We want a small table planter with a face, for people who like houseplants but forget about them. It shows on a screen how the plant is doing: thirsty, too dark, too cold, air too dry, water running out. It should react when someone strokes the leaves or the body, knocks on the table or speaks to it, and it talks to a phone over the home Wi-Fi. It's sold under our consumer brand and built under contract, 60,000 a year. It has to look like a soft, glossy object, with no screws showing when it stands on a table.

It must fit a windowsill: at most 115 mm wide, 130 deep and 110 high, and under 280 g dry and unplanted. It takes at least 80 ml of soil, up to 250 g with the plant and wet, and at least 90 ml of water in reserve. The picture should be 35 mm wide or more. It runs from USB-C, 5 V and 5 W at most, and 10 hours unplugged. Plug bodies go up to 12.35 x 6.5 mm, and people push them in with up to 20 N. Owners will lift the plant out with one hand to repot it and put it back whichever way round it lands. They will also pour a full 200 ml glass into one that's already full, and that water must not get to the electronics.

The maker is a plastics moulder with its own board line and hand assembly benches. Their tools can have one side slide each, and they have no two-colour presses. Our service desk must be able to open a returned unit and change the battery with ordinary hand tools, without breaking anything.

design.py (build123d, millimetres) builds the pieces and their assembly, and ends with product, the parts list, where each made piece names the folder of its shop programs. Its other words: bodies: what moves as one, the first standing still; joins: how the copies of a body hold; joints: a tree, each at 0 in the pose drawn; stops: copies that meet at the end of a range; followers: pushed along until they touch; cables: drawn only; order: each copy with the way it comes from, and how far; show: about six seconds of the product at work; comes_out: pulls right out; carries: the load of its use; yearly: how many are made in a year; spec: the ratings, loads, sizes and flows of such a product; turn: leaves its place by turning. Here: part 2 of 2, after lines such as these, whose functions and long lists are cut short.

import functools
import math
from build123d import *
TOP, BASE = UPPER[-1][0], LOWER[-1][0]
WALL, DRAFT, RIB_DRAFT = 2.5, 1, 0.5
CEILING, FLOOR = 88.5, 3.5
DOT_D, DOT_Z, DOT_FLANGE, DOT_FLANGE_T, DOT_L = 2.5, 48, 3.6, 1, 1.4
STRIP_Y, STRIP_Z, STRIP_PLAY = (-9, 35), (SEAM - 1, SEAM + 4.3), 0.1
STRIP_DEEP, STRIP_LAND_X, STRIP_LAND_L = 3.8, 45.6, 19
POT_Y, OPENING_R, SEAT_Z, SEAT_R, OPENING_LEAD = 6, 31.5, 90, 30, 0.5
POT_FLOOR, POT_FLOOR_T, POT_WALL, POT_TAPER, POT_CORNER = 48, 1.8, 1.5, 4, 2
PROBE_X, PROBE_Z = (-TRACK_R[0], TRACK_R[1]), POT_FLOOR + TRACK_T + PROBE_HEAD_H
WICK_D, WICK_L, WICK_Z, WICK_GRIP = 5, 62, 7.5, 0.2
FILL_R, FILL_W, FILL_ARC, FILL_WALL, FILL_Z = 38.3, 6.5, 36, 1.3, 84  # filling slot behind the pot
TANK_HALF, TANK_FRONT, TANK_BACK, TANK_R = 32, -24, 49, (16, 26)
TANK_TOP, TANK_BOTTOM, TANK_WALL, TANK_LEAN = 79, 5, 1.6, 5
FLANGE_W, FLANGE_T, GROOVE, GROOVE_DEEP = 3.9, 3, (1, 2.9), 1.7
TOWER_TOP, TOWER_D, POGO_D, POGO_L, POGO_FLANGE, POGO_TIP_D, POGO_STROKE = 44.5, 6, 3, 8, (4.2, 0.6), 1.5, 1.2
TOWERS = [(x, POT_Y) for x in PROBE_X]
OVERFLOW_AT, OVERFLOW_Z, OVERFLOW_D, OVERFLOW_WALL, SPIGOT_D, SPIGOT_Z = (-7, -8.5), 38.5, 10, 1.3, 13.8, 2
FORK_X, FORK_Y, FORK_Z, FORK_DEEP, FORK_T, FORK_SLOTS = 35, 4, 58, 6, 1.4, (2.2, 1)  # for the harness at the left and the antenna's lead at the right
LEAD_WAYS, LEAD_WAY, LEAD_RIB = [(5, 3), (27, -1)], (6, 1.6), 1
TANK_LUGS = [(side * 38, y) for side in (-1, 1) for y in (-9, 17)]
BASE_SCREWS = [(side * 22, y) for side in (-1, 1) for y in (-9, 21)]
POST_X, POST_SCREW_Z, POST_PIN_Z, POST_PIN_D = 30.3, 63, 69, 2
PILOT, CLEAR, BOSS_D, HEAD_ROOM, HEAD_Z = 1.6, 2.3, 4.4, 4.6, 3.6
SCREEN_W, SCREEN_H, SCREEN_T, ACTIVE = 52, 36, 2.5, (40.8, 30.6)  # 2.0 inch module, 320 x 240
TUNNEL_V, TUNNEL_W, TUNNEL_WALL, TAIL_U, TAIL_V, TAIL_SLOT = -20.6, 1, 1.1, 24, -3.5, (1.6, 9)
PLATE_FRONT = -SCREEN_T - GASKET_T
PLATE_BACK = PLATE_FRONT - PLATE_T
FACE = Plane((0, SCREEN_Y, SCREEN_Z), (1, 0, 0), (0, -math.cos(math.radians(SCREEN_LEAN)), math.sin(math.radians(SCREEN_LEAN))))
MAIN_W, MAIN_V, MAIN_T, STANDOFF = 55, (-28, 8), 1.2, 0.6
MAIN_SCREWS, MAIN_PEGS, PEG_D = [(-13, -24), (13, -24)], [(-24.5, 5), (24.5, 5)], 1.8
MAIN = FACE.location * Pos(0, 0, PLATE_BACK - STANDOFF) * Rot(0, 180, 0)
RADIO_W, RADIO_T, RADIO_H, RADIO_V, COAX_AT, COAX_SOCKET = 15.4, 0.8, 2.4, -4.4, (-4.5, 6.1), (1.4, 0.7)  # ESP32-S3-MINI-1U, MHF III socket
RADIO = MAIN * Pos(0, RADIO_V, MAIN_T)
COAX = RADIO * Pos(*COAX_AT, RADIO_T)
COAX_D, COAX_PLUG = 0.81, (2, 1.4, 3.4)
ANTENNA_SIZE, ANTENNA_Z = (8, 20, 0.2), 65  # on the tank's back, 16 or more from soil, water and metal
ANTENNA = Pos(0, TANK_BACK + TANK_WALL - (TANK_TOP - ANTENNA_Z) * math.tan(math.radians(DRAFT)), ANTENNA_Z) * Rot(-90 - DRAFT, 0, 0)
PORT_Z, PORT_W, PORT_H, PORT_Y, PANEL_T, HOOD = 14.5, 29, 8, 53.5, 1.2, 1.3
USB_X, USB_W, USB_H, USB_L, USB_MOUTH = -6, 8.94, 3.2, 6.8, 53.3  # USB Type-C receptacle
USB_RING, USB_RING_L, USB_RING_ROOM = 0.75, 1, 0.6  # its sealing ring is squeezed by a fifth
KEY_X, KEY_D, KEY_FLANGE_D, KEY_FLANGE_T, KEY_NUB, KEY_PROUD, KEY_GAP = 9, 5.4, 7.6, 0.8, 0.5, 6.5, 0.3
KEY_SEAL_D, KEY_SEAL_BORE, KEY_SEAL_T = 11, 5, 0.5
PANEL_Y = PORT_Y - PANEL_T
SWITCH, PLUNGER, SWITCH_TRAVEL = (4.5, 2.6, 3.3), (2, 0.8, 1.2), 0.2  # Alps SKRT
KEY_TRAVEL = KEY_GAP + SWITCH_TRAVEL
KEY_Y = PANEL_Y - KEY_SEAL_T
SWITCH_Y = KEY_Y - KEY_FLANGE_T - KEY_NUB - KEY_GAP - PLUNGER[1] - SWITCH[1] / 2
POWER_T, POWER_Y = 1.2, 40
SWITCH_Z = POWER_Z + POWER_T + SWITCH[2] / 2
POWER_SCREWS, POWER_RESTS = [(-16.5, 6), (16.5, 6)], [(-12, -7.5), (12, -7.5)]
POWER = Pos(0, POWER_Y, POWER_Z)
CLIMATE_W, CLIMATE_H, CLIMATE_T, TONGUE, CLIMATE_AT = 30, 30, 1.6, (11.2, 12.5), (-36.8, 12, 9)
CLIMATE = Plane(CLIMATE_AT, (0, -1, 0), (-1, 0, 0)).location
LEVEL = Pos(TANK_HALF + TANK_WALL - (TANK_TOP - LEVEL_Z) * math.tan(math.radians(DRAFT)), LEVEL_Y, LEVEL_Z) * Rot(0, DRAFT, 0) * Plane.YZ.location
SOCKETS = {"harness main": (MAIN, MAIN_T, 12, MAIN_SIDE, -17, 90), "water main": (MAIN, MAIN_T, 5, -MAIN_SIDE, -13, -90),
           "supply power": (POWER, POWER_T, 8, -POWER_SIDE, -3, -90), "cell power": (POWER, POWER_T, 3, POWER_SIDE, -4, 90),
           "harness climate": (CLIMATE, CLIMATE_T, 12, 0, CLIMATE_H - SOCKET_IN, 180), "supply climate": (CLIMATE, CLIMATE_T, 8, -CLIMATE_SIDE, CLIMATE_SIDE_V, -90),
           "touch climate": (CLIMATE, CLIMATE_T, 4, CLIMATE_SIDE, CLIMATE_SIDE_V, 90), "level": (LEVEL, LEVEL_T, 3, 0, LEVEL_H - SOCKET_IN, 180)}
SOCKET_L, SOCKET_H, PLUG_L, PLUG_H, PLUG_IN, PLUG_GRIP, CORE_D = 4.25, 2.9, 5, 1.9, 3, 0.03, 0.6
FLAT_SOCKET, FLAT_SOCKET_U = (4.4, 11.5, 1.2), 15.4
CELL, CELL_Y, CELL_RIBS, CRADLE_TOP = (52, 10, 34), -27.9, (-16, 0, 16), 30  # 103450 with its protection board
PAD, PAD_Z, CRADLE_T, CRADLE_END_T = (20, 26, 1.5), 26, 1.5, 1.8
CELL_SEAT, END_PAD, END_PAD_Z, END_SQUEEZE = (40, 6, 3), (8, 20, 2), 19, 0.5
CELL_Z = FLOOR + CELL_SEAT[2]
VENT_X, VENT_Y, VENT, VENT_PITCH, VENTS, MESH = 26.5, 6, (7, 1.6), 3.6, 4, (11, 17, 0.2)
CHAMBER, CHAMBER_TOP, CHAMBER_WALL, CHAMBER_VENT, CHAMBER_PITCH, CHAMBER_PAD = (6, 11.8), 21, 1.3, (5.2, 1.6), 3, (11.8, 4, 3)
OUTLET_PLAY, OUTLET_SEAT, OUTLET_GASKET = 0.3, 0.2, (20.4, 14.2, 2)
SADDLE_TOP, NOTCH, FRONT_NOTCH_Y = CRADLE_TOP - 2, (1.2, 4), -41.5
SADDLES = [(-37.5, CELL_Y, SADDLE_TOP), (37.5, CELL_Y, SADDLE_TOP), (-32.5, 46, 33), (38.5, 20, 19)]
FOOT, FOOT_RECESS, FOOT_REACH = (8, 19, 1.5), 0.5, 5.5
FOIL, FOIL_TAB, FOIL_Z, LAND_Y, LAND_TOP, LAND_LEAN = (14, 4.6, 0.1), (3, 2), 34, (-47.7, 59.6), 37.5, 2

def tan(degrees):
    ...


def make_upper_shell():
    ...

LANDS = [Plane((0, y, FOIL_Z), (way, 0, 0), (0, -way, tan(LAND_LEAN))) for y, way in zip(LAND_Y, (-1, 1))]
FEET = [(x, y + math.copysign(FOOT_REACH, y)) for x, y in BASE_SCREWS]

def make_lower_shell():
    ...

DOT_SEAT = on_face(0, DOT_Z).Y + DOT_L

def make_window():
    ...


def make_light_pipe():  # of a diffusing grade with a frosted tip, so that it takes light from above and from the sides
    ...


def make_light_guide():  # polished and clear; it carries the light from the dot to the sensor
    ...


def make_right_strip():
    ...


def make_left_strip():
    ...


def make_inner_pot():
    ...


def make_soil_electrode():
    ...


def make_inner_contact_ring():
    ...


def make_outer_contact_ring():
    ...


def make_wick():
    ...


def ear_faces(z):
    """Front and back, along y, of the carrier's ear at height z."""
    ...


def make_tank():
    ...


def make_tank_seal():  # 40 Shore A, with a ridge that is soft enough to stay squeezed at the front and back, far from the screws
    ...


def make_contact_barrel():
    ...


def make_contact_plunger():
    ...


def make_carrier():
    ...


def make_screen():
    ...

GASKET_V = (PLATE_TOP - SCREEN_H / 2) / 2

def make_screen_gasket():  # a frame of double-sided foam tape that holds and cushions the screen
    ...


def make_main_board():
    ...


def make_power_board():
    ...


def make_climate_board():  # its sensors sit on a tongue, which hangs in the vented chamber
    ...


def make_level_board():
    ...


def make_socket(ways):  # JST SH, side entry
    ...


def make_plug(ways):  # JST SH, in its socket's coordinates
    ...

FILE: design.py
def make_usb_socket():  # USB Type-C: shell 8.94 x 3.2, mouth 8.34 x 2.56, tongue 6.69 x 0.7
    with BuildPart() as socket:
        with BuildSketch(Plane.XZ):
            RectangleRounded(USB_W, USB_H, 1.2)
        extrude(amount=USB_L)
        with BuildSketch(Plane.XZ):
            RectangleRounded(8.34, 2.56, 1.1)
        extrude(amount=6.2, mode=Mode.SUBTRACT)
        with Locations((0, -6.2, 0)):
            Box(6.69, 4.45, 0.7, align=(Align.CENTER, Align.MIN, Align.CENTER))
    return socket.part


def make_usb_ring():  # the receptacle's own sealing ring, with a lead-in at its nose
    with BuildPart() as ring:
        with BuildSketch(Plane.XZ):
            RectangleRounded(USB_W + 2 * USB_RING, USB_H + 2 * USB_RING, 1.2 + USB_RING)
        extrude(amount=USB_RING_L)
        chamfer(ring.faces().sort_by(Axis.Y)[-1].edges(), 0.3)
        with BuildSketch(Plane.XZ):
            RectangleRounded(USB_W, USB_H, 1.2)
        extrude(amount=USB_RING_L, mode=Mode.SUBTRACT)
    return ring.part


def make_radio_module():
    with BuildPart() as module:
        Box(RADIO_W, RADIO_W, RADIO_T, align=(Align.CENTER, Align.CENTER, Align.MIN))
        with BuildSketch(Plane.XY.offset(RADIO_T)):  # the shield, cut away round the antenna's socket
            Rectangle(RADIO_W - 1, RADIO_W - 1)
            with Locations((COAX_AT[0] + 2, COAX_AT[1] - 2)):
                Rectangle(6, 6, align=(Align.MAX, Align.MIN), mode=Mode.SUBTRACT)
        extrude(amount=RADIO_H - RADIO_T)
        with Locations((*COAX_AT, RADIO_T)):
            Cylinder(COAX_SOCKET[0] / 2, COAX_SOCKET[1], align=(Align.CENTER, Align.CENTER, Align.MIN))
    return module.part


def make_antenna_plug():  # MHF III
    d, high, reach = COAX_PLUG
    with BuildPart() as plug:
        Cylinder(d / 2, high, align=(Align.CENTER, Align.CENTER, Align.MIN))
        with Locations((0, 0, high)):
            Box(reach, 1.1, 1.1, align=(Align.MAX, Align.CENTER, Align.MAX))
        Cylinder((COAX_SOCKET[0] - PLUG_GRIP) / 2, COAX_SOCKET[1], align=(Align.CENTER, Align.CENTER, Align.MIN), mode=Mode.SUBTRACT)
    return plug.part


def make_antenna():
    return pad(ANTENNA_SIZE)


def make_flat_socket():  # for the screen's flat cable, 12 ways at 0.5
    with BuildPart() as socket:
        Box(*FLAT_SOCKET, align=(Align.CENTER, Align.CENTER, Align.MIN))
        with Locations((-FLAT_SOCKET[0] / 2, 0, FLAT_SOCKET[2] / 2)):
            Box(5, 6.6, 0.35, mode=Mode.SUBTRACT)
    return socket.part


def make_switch_body():
    with BuildPart() as switch:
        Box(*SWITCH)
        with Locations((0, SWITCH[1] / 2, 0)):
            Box(PLUNGER[0] + 0.1, 1.2 + SWITCH_TRAVEL, PLUNGER[2] + 0.1, align=(Align.CENTER, Align.MAX, Align.CENTER), mode=Mode.SUBTRACT)
    return switch.part


def make_switch_plunger():
    with BuildPart() as plunger:
        with Locations((0, SWITCH[1] / 2 - 1.2, 0)):
            Box(PLUNGER[0], PLUNGER[1] + 1.2, PLUNGER[2], align=(Align.CENTER, Align.MIN, Align.CENTER))
    return plunger.part


# ================================================================ small pieces
def make_key_cap():
    with BuildPart() as cap:
        Cylinder(KEY_D / 2, KEY_SEAL_T + PANEL_T + KEY_PROUD, align=(Align.CENTER, Align.CENTER, Align.MIN))
        fillet(cap.edges().sort_by(Axis.Z)[-1], 0.8)
        Cylinder(KEY_FLANGE_D / 2, KEY_FLANGE_T, align=(Align.CENTER, Align.CENTER, Align.MAX))
        Cylinder(1.2, KEY_FLANGE_T + KEY_NUB, align=(Align.CENTER, Align.CENTER, Align.MAX))
    return cap.part


def make_cell():
    with BuildPart() as cell:
        Box(*CELL, align=(Align.CENTER, Align.CENTER, Align.MIN))
        fillet(cell.edges().filter_by(Axis.X), 2.5)
    return cell.part


def pad(size):
    with BuildPart() as cut:
        with BuildSketch():
            RectangleRounded(size[0], size[1], 1)
        extrude(amount=size[2])
    return cut.part


def washer(outside, bore, thickness):
    with BuildPart() as cut:
        with BuildSketch():
            Circle(outside / 2)
            Circle(bore / 2, mode=Mode.SUBTRACT)
        extrude(amount=thickness)
    return cut.part


def make_cell_pad():  # a stretch-release strip; its end above the cradle has no adhesive and is the tab that draws it out
    return pad(PAD)


def make_cell_seat():  # closed-cell foam: it cushions the cell's edge and keeps it off a wet floor
    return pad(CELL_SEAT)


def make_cell_end_pad():
    return pad(END_PAD)


def make_chamber_pad():  # one on each face of the tongue; squeezed by a quarter, they shut the chamber off from the bay
    return pad(CHAMBER_PAD)


def make_outlet_gasket():  # closed-cell foam, squeezed by a third between tank and lower shell
    return washer(*OUTLET_GASKET)


def make_key_seal():  # a diaphragm: stuck to the panel at its rim and stretched over the key, with which its middle moves
    return washer(KEY_SEAL_D, KEY_SEAL_BORE, KEY_SEAL_T)


def make_vent_mesh():
    with BuildPart() as mesh:
        with BuildSketch():
            RectangleRounded(MESH[0], MESH[1], 2)
        extrude(amount=MESH[2])
    return mesh.part


def make_foot():
    with BuildPart() as foot:
        with BuildSketch():
            SlotOverall(FOOT[1], FOOT[0], rotation=90)
        extrude(amount=FOOT[2])
    return foot.part


def make_touch_foil():
    with BuildPart() as foil:
        with BuildSketch():
            RectangleRounded(FOIL[0], FOIL[1], 1)
            with Locations((FOIL[0] / 2, 0)):
                RectangleRounded(2 * FOIL_TAB[0], FOIL_TAB[1], 0.5)
        extrude(amount=FOIL[2])
    return foil.part


@functools.cache
def make_screw(length):  # pan head, thread-forming, 2 mm
    with BuildPart() as screw:
        with BuildSketch(Plane.XZ):
            Polygon((0, -length), (0.2, -length), (1, 1.6 - length), (1, 0), (1.9, 0), (1.9, 0.96), (1.3, 1.66), (0, 1.66), align=None)
        revolve(axis=Axis.Z)
        with BuildSketch(Plane.XY.offset(1.66)):
            Rectangle(2, 0.5)
            Rectangle(0.5, 2)
        extrude(amount=-1, mode=Mode.SUBTRACT)
    return screw.part


def socket_place(name):
    board, thickness, _, x, y, turn = SOCKETS[name]
    return board * Pos(x, y, thickness) * Rot(0, 0, turn)


def sockets_of(ways):
    return [name for name, socket in SOCKETS.items() if socket[2] == ways]


STRIP_FOIL_Z = sum(STRIP_Z) / 2
FOILS = [LANDS[0].location, LANDS[1].location * Rot(0, 0, 180)] + [
    Plane((side * (STRIP_LAND_X + (STRIP_FOIL_Z - STRIP_Z[0]) * tan(DRAFT)), STRIP_Y[0] + STRIP_LAND_L / 2 + 1, STRIP_FOIL_Z), (0, -1, 0), (-side, 0, tan(DRAFT))).location for side in (-1, 1)]
UP_FROM_BELOW, FROM_FRONT = Rot(180, 0, 0), Rot(90, 0, 0)

if __name__ == "__main__":
    electrode, barrel, plunger = make_soil_electrode(), make_contact_barrel(), make_contact_plunger()
    foot, mesh, foil = make_foot(), make_vent_mesh(), make_touch_foil()
    end_pad, chamber_pad = make_cell_end_pad(), make_chamber_pad()
    assembly = Compound(children=[
        Pos() * make_lower_shell(),  # Lower shell-1
        Pos() * make_upper_shell(),  # Upper shell-1
        Pos() * make_window(),  # Window-1
        Pos(0, DOT_SEAT, DOT_Z) * FROM_FRONT * make_light_pipe(),  # Light pipe-1
        FACE.location * Plane.YZ.location * make_light_guide(),  # Light guide-1
        Pos() * make_left_strip(),  # Left strip-1
        Pos() * make_right_strip(),  # Right strip-1
        Pos(0, POT_Y, 0) * make_inner_pot(),  # Inner pot-1
        *[Pos(x, POT_Y, PROBE_Z) * electrode for x in PROBE_X],  # Soil electrode
        Pos(0, POT_Y, POT_FLOOR) * make_inner_contact_ring(),  # Inner contact ring-1
        Pos(0, POT_Y, POT_FLOOR) * make_outer_contact_ring(),  # Outer contact ring-1
        Pos(0, POT_Y, WICK_Z) * make_wick(),  # Wick-1
        Pos() * make_tank(),  # Tank-1
        Pos(0, 0, TANK_TOP - GROOVE_DEEP) * make_tank_seal(),  # Tank seal-1
        Pos(*OVERFLOW_AT, FLOOR + OUTLET_SEAT) * make_outlet_gasket(),  # Outlet gasket-1
        *[Pos(x, y, TOWER_TOP) * barrel for x, y in TOWERS],  # Contact barrel
        *[Pos(x, y, TOWER_TOP) * plunger for x, y in TOWERS],  # Contact plunger
        FACE.location * make_carrier(),  # Carrier-1
        FACE.location * Pos(0, GASKET_V, PLATE_FRONT) * make_screen_gasket(),  # Screen gasket-1
        FACE.location * make_screen(),  # Screen-1
        MAIN * make_main_board(),  # Main board-1
        POWER * make_power_board(),  # Power board-1
        CLIMATE * make_climate_board(),  # Climate board-1
        LEVEL * make_level_board(),  # Level board-1
        RADIO * make_radio_module(),  # Radio module-1
        COAX * make_antenna_plug(),  # Antenna plug-1
        ANTENNA * make_antenna(),  # Antenna-1
        *[CLIMATE * Pos(0, CHAMBER_TOP - CLIMATE_AT[2] - CHAMBER_PAD[1] / 2 - 0.5, z) * chamber_pad for z in (CLIMATE_T, -CHAMBER_PAD[2])],  # Chamber pad
        *[socket_place(name) * make_socket(3) for name in sockets_of(3)],  # Socket 3 way
        *[socket_place(name) * make_socket(4) for name in sockets_of(4)],  # Socket 4 way
        *[socket_place(name) * make_socket(5) for name in sockets_of(5)],  # Socket 5 way
        *[socket_place(name) * make_socket(8) for name in sockets_of(8)],  # Socket 8 way
        *[socket_place(name) * make_socket(12) for name in sockets_of(12)],  # Socket 12 way
        *[socket_place(name) * make_plug(3) for name in sockets_of(3)],  # Plug 3 way
        *[socket_place(name) * make_plug(4) for name in sockets_of(4)],  # Plug 4 way
        *[socket_place(name) * make_plug(5) for name in sockets_of(5)],  # Plug 5 way
        *[socket_place(name) * make_plug(8) for name in sockets_of(8)],  # Plug 8 way
        *[socket_place(name) * make_plug(12) for name in sockets_of(12)],  # Plug 12 way
        MAIN * Pos(-FLAT_SOCKET_U, TAIL_V, MAIN_T) * make_flat_socket(),  # Flat cable socket-1
        Pos(USB_X, USB_MOUTH, PORT_Z) * make_usb_socket(),  # USB socket-1
        Pos(USB_X, USB_MOUTH, PORT_Z) * make_usb_ring(),  # USB ring-1
        Pos(KEY_X, SWITCH_Y, SWITCH_Z) * make_switch_body(),  # Switch body-1
        Pos(KEY_X, SWITCH_Y, SWITCH_Z) * make_switch_plunger(),  # Switch plunger-1
        Pos(KEY_X, KEY_Y, PORT_Z) * Rot(-90, 0, 0) * make_key_cap(),  # Key cap-1
        Pos(KEY_X, PANEL_Y, PORT_Z) * FROM_FRONT * make_key_seal(),  # Key seal-1
        Pos(0, CELL_Y, CELL_Z) * make_cell(),  # Cell-1
        Pos(0, CELL_Y - CELL[1] / 2, PAD_Z) * FROM_FRONT * make_cell_pad(),  # Cell pad-1
        Pos(0, CELL_Y, FLOOR) * make_cell_seat(),  # Cell seat-1
        *[Plane((side * CELL[0] / 2, CELL_Y, END_PAD_Z), (0, side, 0), (side, 0, 0)).location * end_pad for side in (-1, 1)],  # Cell end pad
        *[place * foil for place in FOILS],  # Touch foil
        *[Pos(side * VENT_X, VENT_Y, FLOOR) * mesh for side in (-1, 1)],  # Vent mesh
        *[Pos(x, y, BASE + FOOT_RECESS - FOOT[2]) * foot for x, y in FEET],  # Foot
        *[Pos(x, y, HEAD_Z) * UP_FROM_BELOW * make_screw(6) for x, y in BASE_SCREWS],  # Base screw
        *[Pos(x, y, TANK_TOP - FLANGE_T) * UP_FROM_BELOW * make_screw(8) for x, y in TANK_LUGS],  # Tank screw
        *[Pos(side * POST_X, ear_faces(POST_SCREW_Z)[0], POST_SCREW_Z) * FROM_FRONT * make_screw(8) for side in (-1, 1)],  # Carrier screw
        *[board * Pos(x, y, t) * make_screw(6) for board, t, holes in ((MAIN, MAIN_T, MAIN_SCREWS), (POWER, POWER_T, POWER_SCREWS)) for x, y in holes],  # Board screw
    ])


def made(folder, material, finish):
    return {"folder": folder, "material": material, "finish": finish}


def copies(name, count):
    return [f"{name}-{k + 1}" for k in range(count)]


def fitted(kind, name):
    """The copy of a socket or plug that stands at the named place."""
    ways = SOCKETS[name][2]
    return f"{kind} {ways} way-{sockets_of(ways).index(name) + 1}"


def way_of(place, direction):
    return (place * Pos(*direction)).position - place.position


def plug_end(name, across=0):
    """Where the wires leave a plug, and the way they go."""
    place = socket_place(name)
    return (place * Pos(across, PLUG_IN - PLUG_L - SOCKET_L / 2, SOCKET_H / 2)).position, way_of(place, (0, -1, 0))


def foil_end(k):
    return (FOILS[k] * Pos(FOIL[0] / 2 + FOIL_TAB[0] / 2, 0, 0.5)).position, way_of(FOILS[k], (1, 0, 0.3))


def lead(d, finish, start, points, end):
    """A cable from one terminal over the points to another; each terminal is a place and the way out of it."""
    path = [Vector(p) for p in (start[0], *points, end[0])]
    ways = [Vector(start[1]), *[(b - p).normalized() + (p - a).normalized() for a, p, b in zip(path, path[1:], path[2:])], -Vector(end[1])]
    return {"d": d, "finish": finish, "through": [["body", [round(v, 2) for v in p], [round(v, 3) for v in w.normalized()]] for p, w in zip(path, ways)]}


def contact_end(k):
    return (*TOWERS[k], TOWER_TOP - POGO_L), DOWN


def under_tank(k):
    """The way of a contact's lead, down its tower and through the channels under the tank."""
    (x, y), z = TOWERS[k], TANK_BOTTOM - 0.5
    channels = [(at_x + end * LEAD_WAY[0] / 2, at_y + (k - 0.5) * (CORE_D + 0.1), z) for at_x, at_y in LEAD_WAYS[k:] for end in (-1, 1)]
    way = Vector(channels[0][0] - x - 4, channels[0][1] - y).normalized()
    return [*[(x + way.X * out, y + way.Y * out, height) for out, height in ((0, 20), (-0.5, 8), (0.8, z + 0.6), (3, z - 0.2))], *channels]


def cell_end(across):
    return (CELL[0] / 2, CELL_Y, CRADLE_TOP + 5 + 2 * across), (1, 0, 0)


def in_notch(k, deep):
    """The way of a lead through one of the saddles, from front to back."""
    x, y, top = SADDLES[k]
    return [(x, y + step, top - deep) for step in (-1.5, 1.5)]


def round_tank(degrees):
    """A point of the antenna's lead on the tank's right rear corner."""
    reach = Vector(TANK_R[1] + TANK_WALL + 0.6, 0).rotate(Axis.Z, degrees)
    return TANK_HALF - TANK_R[1] + reach.X, TANK_BACK - TANK_R[1] + reach.Y, FORK_Z + 4


def loom(colours, start, points, lay, end):
    """Cores side by side, pin to pin: between the ends they lie along lay, and they twist into it at the first and last point."""
    row = lambda name: Vector(UP) if name == "cell" else way_of(socket_place(name), (1, 0, 0))
    sides = [row(start) + lay, *[Vector(lay)] * (len(points) - 2), row(end) + lay]
    cores = []
    for k, colour in enumerate(colours.split()):
        across = k - (len(colours.split()) - 1) / 2
        spread = [Vector(p) + side.normalized() * across * (CORE_D + 0.1) for p, side in zip(points, sides)]
        cores.append(lead(CORE_D, f"{colour} rubber", plug_end(start, across), spread, cell_end(across) if end == "cell" else plug_end(end, across)))
    return cores


def bundle(colours, start, points, layers, end):
    """Cores in layers that lie one behind the other along x, pin to pin; the bundle folds in the side bay's plane."""
    colours, path = colours.split(), [Vector(p) for p in (plug_end(start)[0], *points, plug_end(end)[0])]
    sides = [Vector(RIGHT).cross((b - p).normalized() + (p - a).normalized()).normalized() for a, p, b in zip(path, path[1:], path[2:])]
    cores = []
    for k, colour in enumerate(colours):
        across, layer, row = k - (len(colours) - 1) / 2, k % layers - (layers - 1) / 2, k // layers - (len(colours) / layers - 1) / 2
        spread = [p + (Vector(RIGHT) * layer + side * row) * (CORE_D + 0.1) for p, side in zip(path[1:], sides)]
        cores.append(lead(CORE_D, f"{colour} rubber", plug_end(start, across), spread, plug_end(end, across)))
    return cores


def board_steps(board, name):
    """Sockets are soldered on from above."""
    return [{"put": [name]}, put([fitted("Socket", n) for n, socket in SOCKETS.items() if socket[0] is board], way_of(board, (0, 0, 1)), 10)]


def plug_in(*names):
    return [put(fitted("Plug", name), plug_end(name)[1], PLUG_IN + 1) for name in names]


def put(names, way, travel):
    return {"put": names if isinstance(names, list) else [names], "from": way, "travel": travel}


def on_carrier(u, v, w):
    return (FACE.location * Pos(u, v, w)).position


GREEN = "#596040 plastic"
UP, DOWN, FORWARD, BACKWARD, RIGHT = (0, 0, 1), (0, 0, -1), (0, -1, 0), (0, 1, 0), (1, 0, 0)
BOARD_OF = {"main": "Main board-1", "power": "Power board-1", "climate": "Climate board-1", "level": "Level board-1"}
BOARD_BACK = PLATE_BACK - STANDOFF - MAIN_T
RINGS = ["Inner contact ring-1", "Outer contact ring-1"]
POT_LIFT = 90
USB = "sealed USB Type-C receptacle, 6 pin, IPX7, with a silicone ring on its nose, 5 V 3 A"
IN_FORK = FORK_Z + FORK_DEEP - 2

product = {
    "name": "Ivy smart planter with face display",
    "yearly": 60000,
    "pieces": {
        "Lower shell": made("lower_shell", "ABS", GREEN),
        "Upper shell": made("upper_shell", "ABS", GREEN),
        "Window": made("window", "PC", "#2a2428 smoked plastic"),
        "Light pipe": made("light_pipe", "PC", "#3a3436 smoked diffusing plastic"),
        "Light guide": made("light_guide", "PC", "clear"),
        "Left strip": made("left_strip", "ABS", "#55524c plastic"),
        "Right strip": made("right_strip", "ABS", "#55524c plastic"),
        "Inner pot": made("inner_pot", "ABS", "#e4e2dc plastic"),
        "Soil electrode": made("soil_electrode", "stainless steel 316", "stainless steel"),
        "Inner contact ring": made("inner_contact_ring", "stainless steel 316", "gold"),
        "Outer contact ring": made("outer_contact_ring", "stainless steel 316", "gold"),
        "Tank": made("tank", "ABS", "#d9dad6 plastic"),
        "Tank seal": made("tank_seal", "silicone", "#d06a3c rubber"),
        "Carrier": made("carrier", "ABS", "black plastic"),
        "Screen gasket": made("screen_gasket", "foam", "dark grey foam"),
        "Cell pad": {"bought": "stretch-release foam strip 20 x 26 x 1.5, double-sided, with a 9 mm pull tab free of adhesive", "finish": "dark grey foam", "material": "foam", "grams": 0.2},
        "Cell seat": made("cell_seat", "foam", "dark grey foam"),
        "Cell end pad": made("cell_end_pad", "foam", "dark grey foam"),
        "Chamber pad": made("chamber_pad", "foam", "dark grey foam"),
        "Outlet gasket": made("outlet_gasket", "foam", "dark grey foam"),
        "Key seal": made("key_seal", "rubber EPDM", "#3a3c38 rubber"),
        "Key cap": made("key_cap", "silicone", "#55524c rubber"),
        "Foot": made("foot", "rubber EPDM", "#3a3c38 rubber"),
        "Vent mesh": made("vent_mesh", "fabric", "black fabric"),
        "Touch foil": made("touch_foil", "copper", "copper"),
        "Main board": made("main_board", "FR4", "green"),
        "Power board": made("power_board", "FR4", "green"),
        "Climate board": made("climate_board", "FR4", "green"),
        "Level board": made("level_board", "FR4", "green"),
        "Screen": {"bought": "2.0 inch IPS display module 320 x 240, ST7789, with LED backlight, 3.3 V 0.2 W", "finish": "black plastic", "material": "glass", "grams": 11},
        "Cell": {"bought": "lithium polymer pouch cell 103450, 3.7 V 2000 mAh, with protection circuit and 10k thermistor", "finish": "aluminium", "grams": 36},
        "Wick": {"bought": "polyester wick cord 5 mm", "finish": "white fabric", "material": "felt", "grams": 1},
        "Contact barrel": {"bought": "sealed spring contact (pogo pin) 3 mm, gold plated, 0.2 N", "finish": "gold", "material": "brass C360", "grams": 0.3},
        "Contact plunger": {"bought": "sealed spring contact (pogo pin) 3 mm, gold plated, 0.2 N", "finish": "gold", "material": "brass C360", "grams": 0.1},
        "USB socket": {"bought": USB, "finish": "stainless steel", "grams": 0.6},
        "USB ring": {"bought": USB, "finish": "#c0281e rubber", "material": "silicone", "grams": 0.02},
        "Radio module": {"bought": "Wi-Fi module ESP32-S3-MINI-1U with MHF III socket, 3.3 V 0.4 W", "finish": "stainless steel", "grams": 1.2},
        "Antenna": {"bought": "self-adhesive 2.4 GHz flex antenna 20 x 8 with coaxial lead 0.81", "finish": "black plastic", "grams": 0.3},
        "Antenna plug": {"bought": "coaxial plug MHF III, 50 ohm", "finish": "gold", "grams": 0.02},
        "Flat cable socket": {"bought": "flat cable socket TE 1-1734839-2, 12 ways at 0.5 mm, 50 V 0.5 A", "finish": "#e8e0c8 plastic", "grams": 0.1},
        "Switch body": {"bought": "side-push tact switch SKRTLBE010, 12 V 50 mA, 1.6 N", "finish": "stainless steel", "grams": 0.1},
        "Switch plunger": {"bought": "side-push tact switch SKRTLBE010, 12 V 50 mA, 1.6 N", "finish": "black plastic", "grams": 0.02},
        **{f"Socket {n} way": {"bought": f"JST SH socket SM{n:02}B-SRSS-TB, 50 V 1 A", "finish": "#e8e0c8 plastic", "grams": 0.2} for n in (3, 4, 5, 8, 12)},
        **{f"Plug {n} way": {"bought": f"JST SH keyed plug SHR-{n:02}V-S-B, 50 V 1 A", "finish": "white plastic", "grams": 0.1} for n in (3, 4, 5, 8, 12)},
        "Base screw": {"bought": "TAPPING 2x6"},
        "Tank screw": {"bought": "TAPPING 2x8"},
        "Carrier screw": {"bought": "TAPPING 2x8"},
        "Board screw": {"bought": "TAPPING 2x6"},
    },
    "bodies": {"body": ["Lower shell-1"], "pot": ["Inner pot-1", *copies("Soil electrode", 2), *RINGS, "Wick-1"], "key": ["Key cap-1"],
               "switch": ["Switch plunger-1"], "left contact": ["Contact plunger-1"], "right contact": ["Contact plunger-2"]},
    "joins": [
        ["Window-1", "Upper shell-1", "glue"], ["Light pipe-1", "Window-1", "glue"], ["Light guide-1", "Carrier-1", "glue"],  # the guide by its lug only
        *[[name, "Inner pot-1", "press"] for name in (*copies("Soil electrode", 2), "Wick-1")],
        *[[ring, electrode, "weld"] for ring, electrode in zip(RINGS, copies("Soil electrode", 2))],  # laser welded from the ring's back, before it is plated
        *[[ring, "Inner pot-1", "glue"] for ring in RINGS],
        *[[name, "Tank-1", "glue"] for name in (*copies("Contact barrel", 2), "Level board-1", "Antenna-1")],
        ["Screen gasket-1", "Carrier-1", "glue"], ["Screen-1", "Screen gasket-1", "glue"],
        ["Cell pad-1", "Cell-1", "glue"], ["Cell pad-1", "Lower shell-1", "glue"],
        *[[name, "Cell-1", "glue"] for name in copies("Cell end pad", 2)], *[[name, "Climate board-1", "glue"] for name in copies("Chamber pad", 2)],
        ["Climate board-1", "Lower shell-1", "glue"],  # a dab of hot-melt in each fork
        *[[name, "Lower shell-1", "glue"] for name in (*copies("Touch foil", 2), *copies("Vent mesh", 2), *copies("Foot", 4), "Cell seat-1", "Outlet gasket-1", "Key seal-1")],
        ["Touch foil-3", "Left strip-1", "glue"], ["Touch foil-4", "Right strip-1", "glue"],
        ["Flat cable socket-1", "Main board-1", "solder"], ["USB socket-1", "Power board-1", "solder"], ["Switch body-1", "Power board-1", "solder"],
        ["Radio module-1", "Main board-1", "solder"], ["Antenna plug-1", "Radio module-1", "press"],
        *[[fitted("Socket", name), BOARD_OF[name.split()[-1]], "solder"] for name in SOCKETS],
        *[[fitted("Plug", name), fitted("Socket", name), "press"] for name in SOCKETS],  # held by their contacts' friction, and pulled out by hand
    ],
    "joints": [
        {"name": "pot", "type": "turn-slide", "on": "body", "moves": "pot", "at": [0, POT_Y, SEAT_Z], "axis": UP, "range": {"slide": [0, POT_LIFT], "turn": [-180, 180]}, "comes_out": True},
        # The cap's diaphragm holds it off the switch, so that no tolerance keeps the switch down
        {"name": "power key", "type": "slide", "on": "body", "moves": "key", "at": [KEY_X, PANEL_Y, PORT_Z], "axis": FORWARD, "range": [0, KEY_TRAVEL]},
        {"name": "switch", "type": "slide", "on": "body", "moves": "switch", "at": [KEY_X, SWITCH_Y, SWITCH_Z], "axis": FORWARD, "range": [0, SWITCH_TRAVEL]},
        *[{"name": name, "type": "slide", "on": "body", "moves": name, "at": [x, y, TOWER_TOP], "axis": UP, "range": [0, POGO_STROKE]}
          for name, (x, y) in zip(("left contact", "right contact"), TOWERS)],
    ],
    "stops": [{"joint": "pot.slide", "at": 0, "between": ["Inner pot-1", "Upper shell-1"]},
              {"joint": "power key", "at": 0, "between": ["Key cap-1", "Key seal-1"]},
              {"joint": "power key", "at": KEY_TRAVEL, "between": ["Key cap-1", "Switch plunger-1"]},
              {"joint": "switch", "at": SWITCH_TRAVEL, "between": ["Switch plunger-1", "Switch body-1"]}],
    "followers": [{"joint": "switch", "between": ["Switch plunger-1", "Key cap-1"], "toward": -1},
                  *[{"joint": name, "between": [f"Contact plunger-{k}", RINGS[k - 1]], "toward": 1} for k, name in ((1, "left contact"), (2, "right contact"))]],
    # Rails: VBUS, 5 V 1 A from the USB socket, through fuse and charger (0.5 A) to the cell, 3.7 V;
    #   VSYS, 3.4 to 4.7 V 0.5 A, from VBUS or the cell, by the supply lead, climate board and harness to the main board; 3.3 V 0.45 A from the main board's regulator.
    # Screen and backlight: the Wi-Fi module's SPI and a transistor, by the flat cable. Light sensor and accelerometer: I2C, on the main board.
    # Temperature, humidity and sound: I2C and PDM, by the harness. Water level and soil: touch and analogue inputs, by the water lead.
    # Four touch foils: the climate board's touch chip, by the touch leads, then I2C. Power key and charger's state: inputs, by supply lead and harness.
    # Radio: by the coaxial lead to the antenna. There is no motor.
    # Only the harness crosses the seam. It is fast in the tank's fork and folds in a Z above the lip, so that the top lifts 90 or stands beside the base.
    "cables": [
        *bundle("green yellow purple grey pink black red black orange white brown blue", "harness main",
                [(-35.5, -31, 47.5), (-37.5, -24, 52), (-36.5, -13, 59), *[(-FORK_X, FORK_Y + y, IN_FORK) for y in (-7, -2, 2, 7)], (-36, 22, 63.5), (-36.5, 31, 64), (-36.5, 35, 60),
                 (-37, 31, 56), (-39, 20, 56.5), (-41, 4, 57), (-41.5, -10, 57), (-41.5, -14.3, 53), (-41.5, -10, 49), (-41, -1, 50), (-40.3, 7, 51.5), (-40, 11.5, 47.5)], 3, "harness climate"),
        *bundle("red red black black orange white brown blue", "supply power", [(-33, 37, 16.5), (-35.3, 38, 22), (-37, 37.5, 27.5), (-38.8, 33.5, 31.2)], 2, "supply climate"),
        *loom("red yellow black", "cell power", [(34, 33, 15), (37.8, 27, 16), *in_notch(3, 2.5)[::-1], (39.5, 6, 17), (39.5, -9, 24), (36.5, -20, 33), (32, -26.5, 35)], UP, "cell"),
        *loom("yellow orange brown", "level", [(36, 0, 55), (37, -14, 54.5), (35.5, -27, 51.5)], DOWN, "water main"),
        lead(CORE_D, "blue rubber", contact_end(0), [*under_tank(0), (32.6, -3.5, 6), (33.2, -8.5, 12), (32.8, -13, 26), (33.5, -19, 42), (37.5, -25, 49), (34, -32, 52.5)], plug_end("water main", -2)),
        lead(CORE_D, "blue rubber", contact_end(1), [*under_tank(1), (33.4, -2.6, 6), (34.1, -8, 12), (33.8, -12.5, 26), (35, -19.5, 39.5), (36, -28, 45), (33, -32.5, 47.5)], plug_end("water main", 2)),
        lead(CORE_D, "white rubber", foil_end(0), [(-14, -45.3, 32.5), (-24, -42.5, 29.5), (-34.5, -35.5, 27), *in_notch(0, 1.5), (-39.5, -17, 28.5), (-39.9, -9, 30.8)], plug_end("touch climate", -0.5)),
        lead(CORE_D, "white rubber", foil_end(1), [(-14, 57, 33.5), (-25, 53, 32), *in_notch(2, 2)[::-1], (-37, 39, 35.5), (-41.3, 30, 37), (-43.7, 18, 35), (-44, 2, 33), (-44.3, -8, 32.2), (-42.1, -10.3, 32), (-39.9, -8, 32)],
             plug_end("touch climate", 0.5)),
        lead(CORE_D, "white rubber", foil_end(2), [(-43.5, -13.5, 39.5), (-41.5, -16.5, 36), (-40, -11, 33.5)], plug_end("touch climate", 1.5)),
        lead(CORE_D, "white rubber", foil_end(3), [(43.5, -13.5, 38), (41, -20, 28.5), *in_notch(1, 2.5)[::-1], (33, -36.5, 25.5), (24, -40.3, 25.5), *[(x + step, FRONT_NOTCH_Y, 25.5) for x in CELL_RIBS[::-1] for step in (2, -2)],
                                                   (-24, -40.3, 25.5), (-33, -36.5, 25), *in_notch(0, 3), (-39.5, -17, 27), (-39.9, -9, 29.7)], plug_end("touch climate", -1.5)),

        lead(COAX_D, "black rubber", ((COAX * Pos(-COAX_PLUG[2], 0, COAX_PLUG[1] - 0.55)).position, RIGHT),
             [(14, -26.3, 62.8), (22, -24.2, 59), (29.5, -20.5, 57.5), (34, -13, 59), *[(FORK_X, FORK_Y + y, IN_FORK) for y in (-6, -2, 2, 6)], *[round_tank(a) for a in range(0, 91, 15)]],
             ((ANTENNA * Pos(0, ANTENNA_Z - FORK_Z - 4, ANTENNA_SIZE[2] + COAX_D / 2)).position, RIGHT)),
        lead(0.15, "orange plastic", (on_carrier(SCREEN_W / 2 - 0.5, TAIL_V, -SCREEN_T - 0.15), (-1, 0, 0)),
             [on_carrier(TAIL_U + u, TAIL_V, w) for u, w in ((-0.2, PLATE_FRONT - 0.6), (0, BOARD_BACK + 0.6), (0.2, BOARD_BACK - 2.5), (-1.4, BOARD_BACK - 4.5), (-3.2, BOARD_BACK - 2.6))],
             (on_carrier(FLAT_SOCKET_U + FLAT_SOCKET[0] / 2, TAIL_V, BOARD_BACK - FLAT_SOCKET[2] / 2), (1, 0, 0))),
    ],
    "order": [
        {"group": "power board", "steps": [*board_steps(POWER, "Power board-1"), put(["USB socket-1", "USB ring-1"], UP, 10), put(["Switch body-1", "Switch plunger-1"], UP, 10)]},
        {"group": "climate board", "steps": [*board_steps(CLIMATE, "Climate board-1"), put("Chamber pad-1", (-1, 0, 0), 10), put("Chamber pad-2", RIGHT, 10)]},
        {"group": "level board", "steps": board_steps(LEVEL, "Level board-1")},
        {"group": "main board", "steps": [*board_steps(MAIN, "Main board-1"), put(["Flat cable socket-1", "Radio module-1"], -FACE.z_dir, 10)]},
        {"group": "cell", "steps": [{"put": ["Cell-1"]}, put("Cell pad-1", FORWARD, 10), put("Cell end pad-1", (-1, 0, 0), 10), put("Cell end pad-2", RIGHT, 10)]},
        {"group": "key", "steps": [{"put": ["Key cap-1"]}, put("Key seal-1", BACKWARD, 10)]},
        {"group": "face", "steps": [{"put": ["Carrier-1"]}, put("Screen gasket-1", FACE.z_dir, 15), put("Screen-1", FACE.z_dir, 15), put("Light guide-1", FACE.z_dir, 15),
                                    put("@main board", -FACE.z_dir, 15), put(copies("Board screw", 2), -FACE.z_dir, 15), put("Antenna plug-1", -FACE.z_dir, 5)]},
        # Each spring contact goes in with its lead soldered on and threaded down the tower
        {"group": "core", "steps": [{"put": ["Tank-1"]}, put(["Contact barrel-1", "Contact plunger-1"], UP, 60), put(["Contact barrel-2", "Contact plunger-2"], UP, 60),
                                    put("@level board", (1, 0, 0), 20), put("@face", FORWARD, 30), put(copies("Carrier screw", 2), FORWARD, 20), put("Tank seal-1", UP, 10),
                                    put("Antenna-1", BACKWARD, 10), *plug_in("level", "water main", "harness main")]},
        {"group": "window", "steps": [{"put": ["Window-1"]}, put("Light pipe-1", BACKWARD, 25)]},
        {"group": "top", "steps": [{"put": ["Upper shell-1"]}, put("@window", FORWARD, 30), put("@core", DOWN, 60), put(copies("Tank screw", 4), DOWN, 80)]},
        *[{"group": f"probe {k}", "steps": [{"put": [f"Soil electrode-{k}"]}, put(ring, DOWN, 10)]} for k, ring in enumerate(RINGS, 1)],
        {"group": "pot", "steps": [{"put": ["Inner pot-1"]}, put("@probe 1", DOWN, 35), put("@probe 2", DOWN, 35), put("Wick-1", DOWN, 35)]},
        {"put": ["Lower shell-1"]},
        put([*copies("Vent mesh", 2), "Cell seat-1", "Outlet gasket-1"], UP, 45),
        put(["Left strip-1", "Right strip-1"], UP, 10),
        # The foils come with their leads and plug on, and stay in the base
        *[{"put": [name], "path": [way, [0, 0, 20]]} for name, way in zip(copies("Touch foil", 4), ([0, 6, 0], [0, -6, 0], [4, 0, 0], [-4, 0, 0]))],
        {"put": ["@key"], "path": [[0, -10, 0], [0, 0, 40]]},
        {"put": ["@power board"], "path": [[0, -2, 0], [0, 0, 40]]},
        put(["Board screw-3", "Board screw-4"], UP, 45),
        put("@climate board", UP, 40),
        {"put": ["@cell"], "path": [[0, 3, 0], [0, 0, 45]]},
        *plug_in("touch climate", "supply climate", "supply power", "cell power"),
        # With the top in a nest beside the open base, the harness is pushed straight down into its socket, which stands level with the seam
        *plug_in("harness climate"),
        put("@top", UP, 50),
        put(copies("Base screw", 4), DOWN, 15),
        put(copies("Foot", 4), DOWN, 10),
        put("@pot", UP, POT_LIFT),
    ],
    "show": [{"move": {"pot.slide": 60}, "seconds": 1.2}, {"move": {"pot.slide": 0}, "seconds": 1.2}, {"move": {"pot.turn": 180}, "seconds": 1.5},
             {"move": {"power key": KEY_TRAVEL}, "seconds": 0.4}, {"move": {"power key": 0}, "seconds": 0.4}, {"light": True, "seconds": 1.5}],
    "carries": [{"on": ["Inner pot-1"], "newtons": 2.5}],
    "spec": {"size": [100, 114, 96], "grams": 240, "volts": 5, "watts": 5, "run_hours": 10,
             "flows": [{"of": "water", "bar": 0, "in": [0, POT_Y + FILL_R, FILL_Z + 3], "out": [0, POT_Y + 10, TANK_BOTTOM + 6], "bore": 5},
                       {"of": "water", "bar": 0, "in": [*OVERFLOW_AT, OVERFLOW_Z - 1], "out": [*OVERFLOW_AT, SPIGOT_Z + 1], "bore": OVERFLOW_D - 1}]},
}
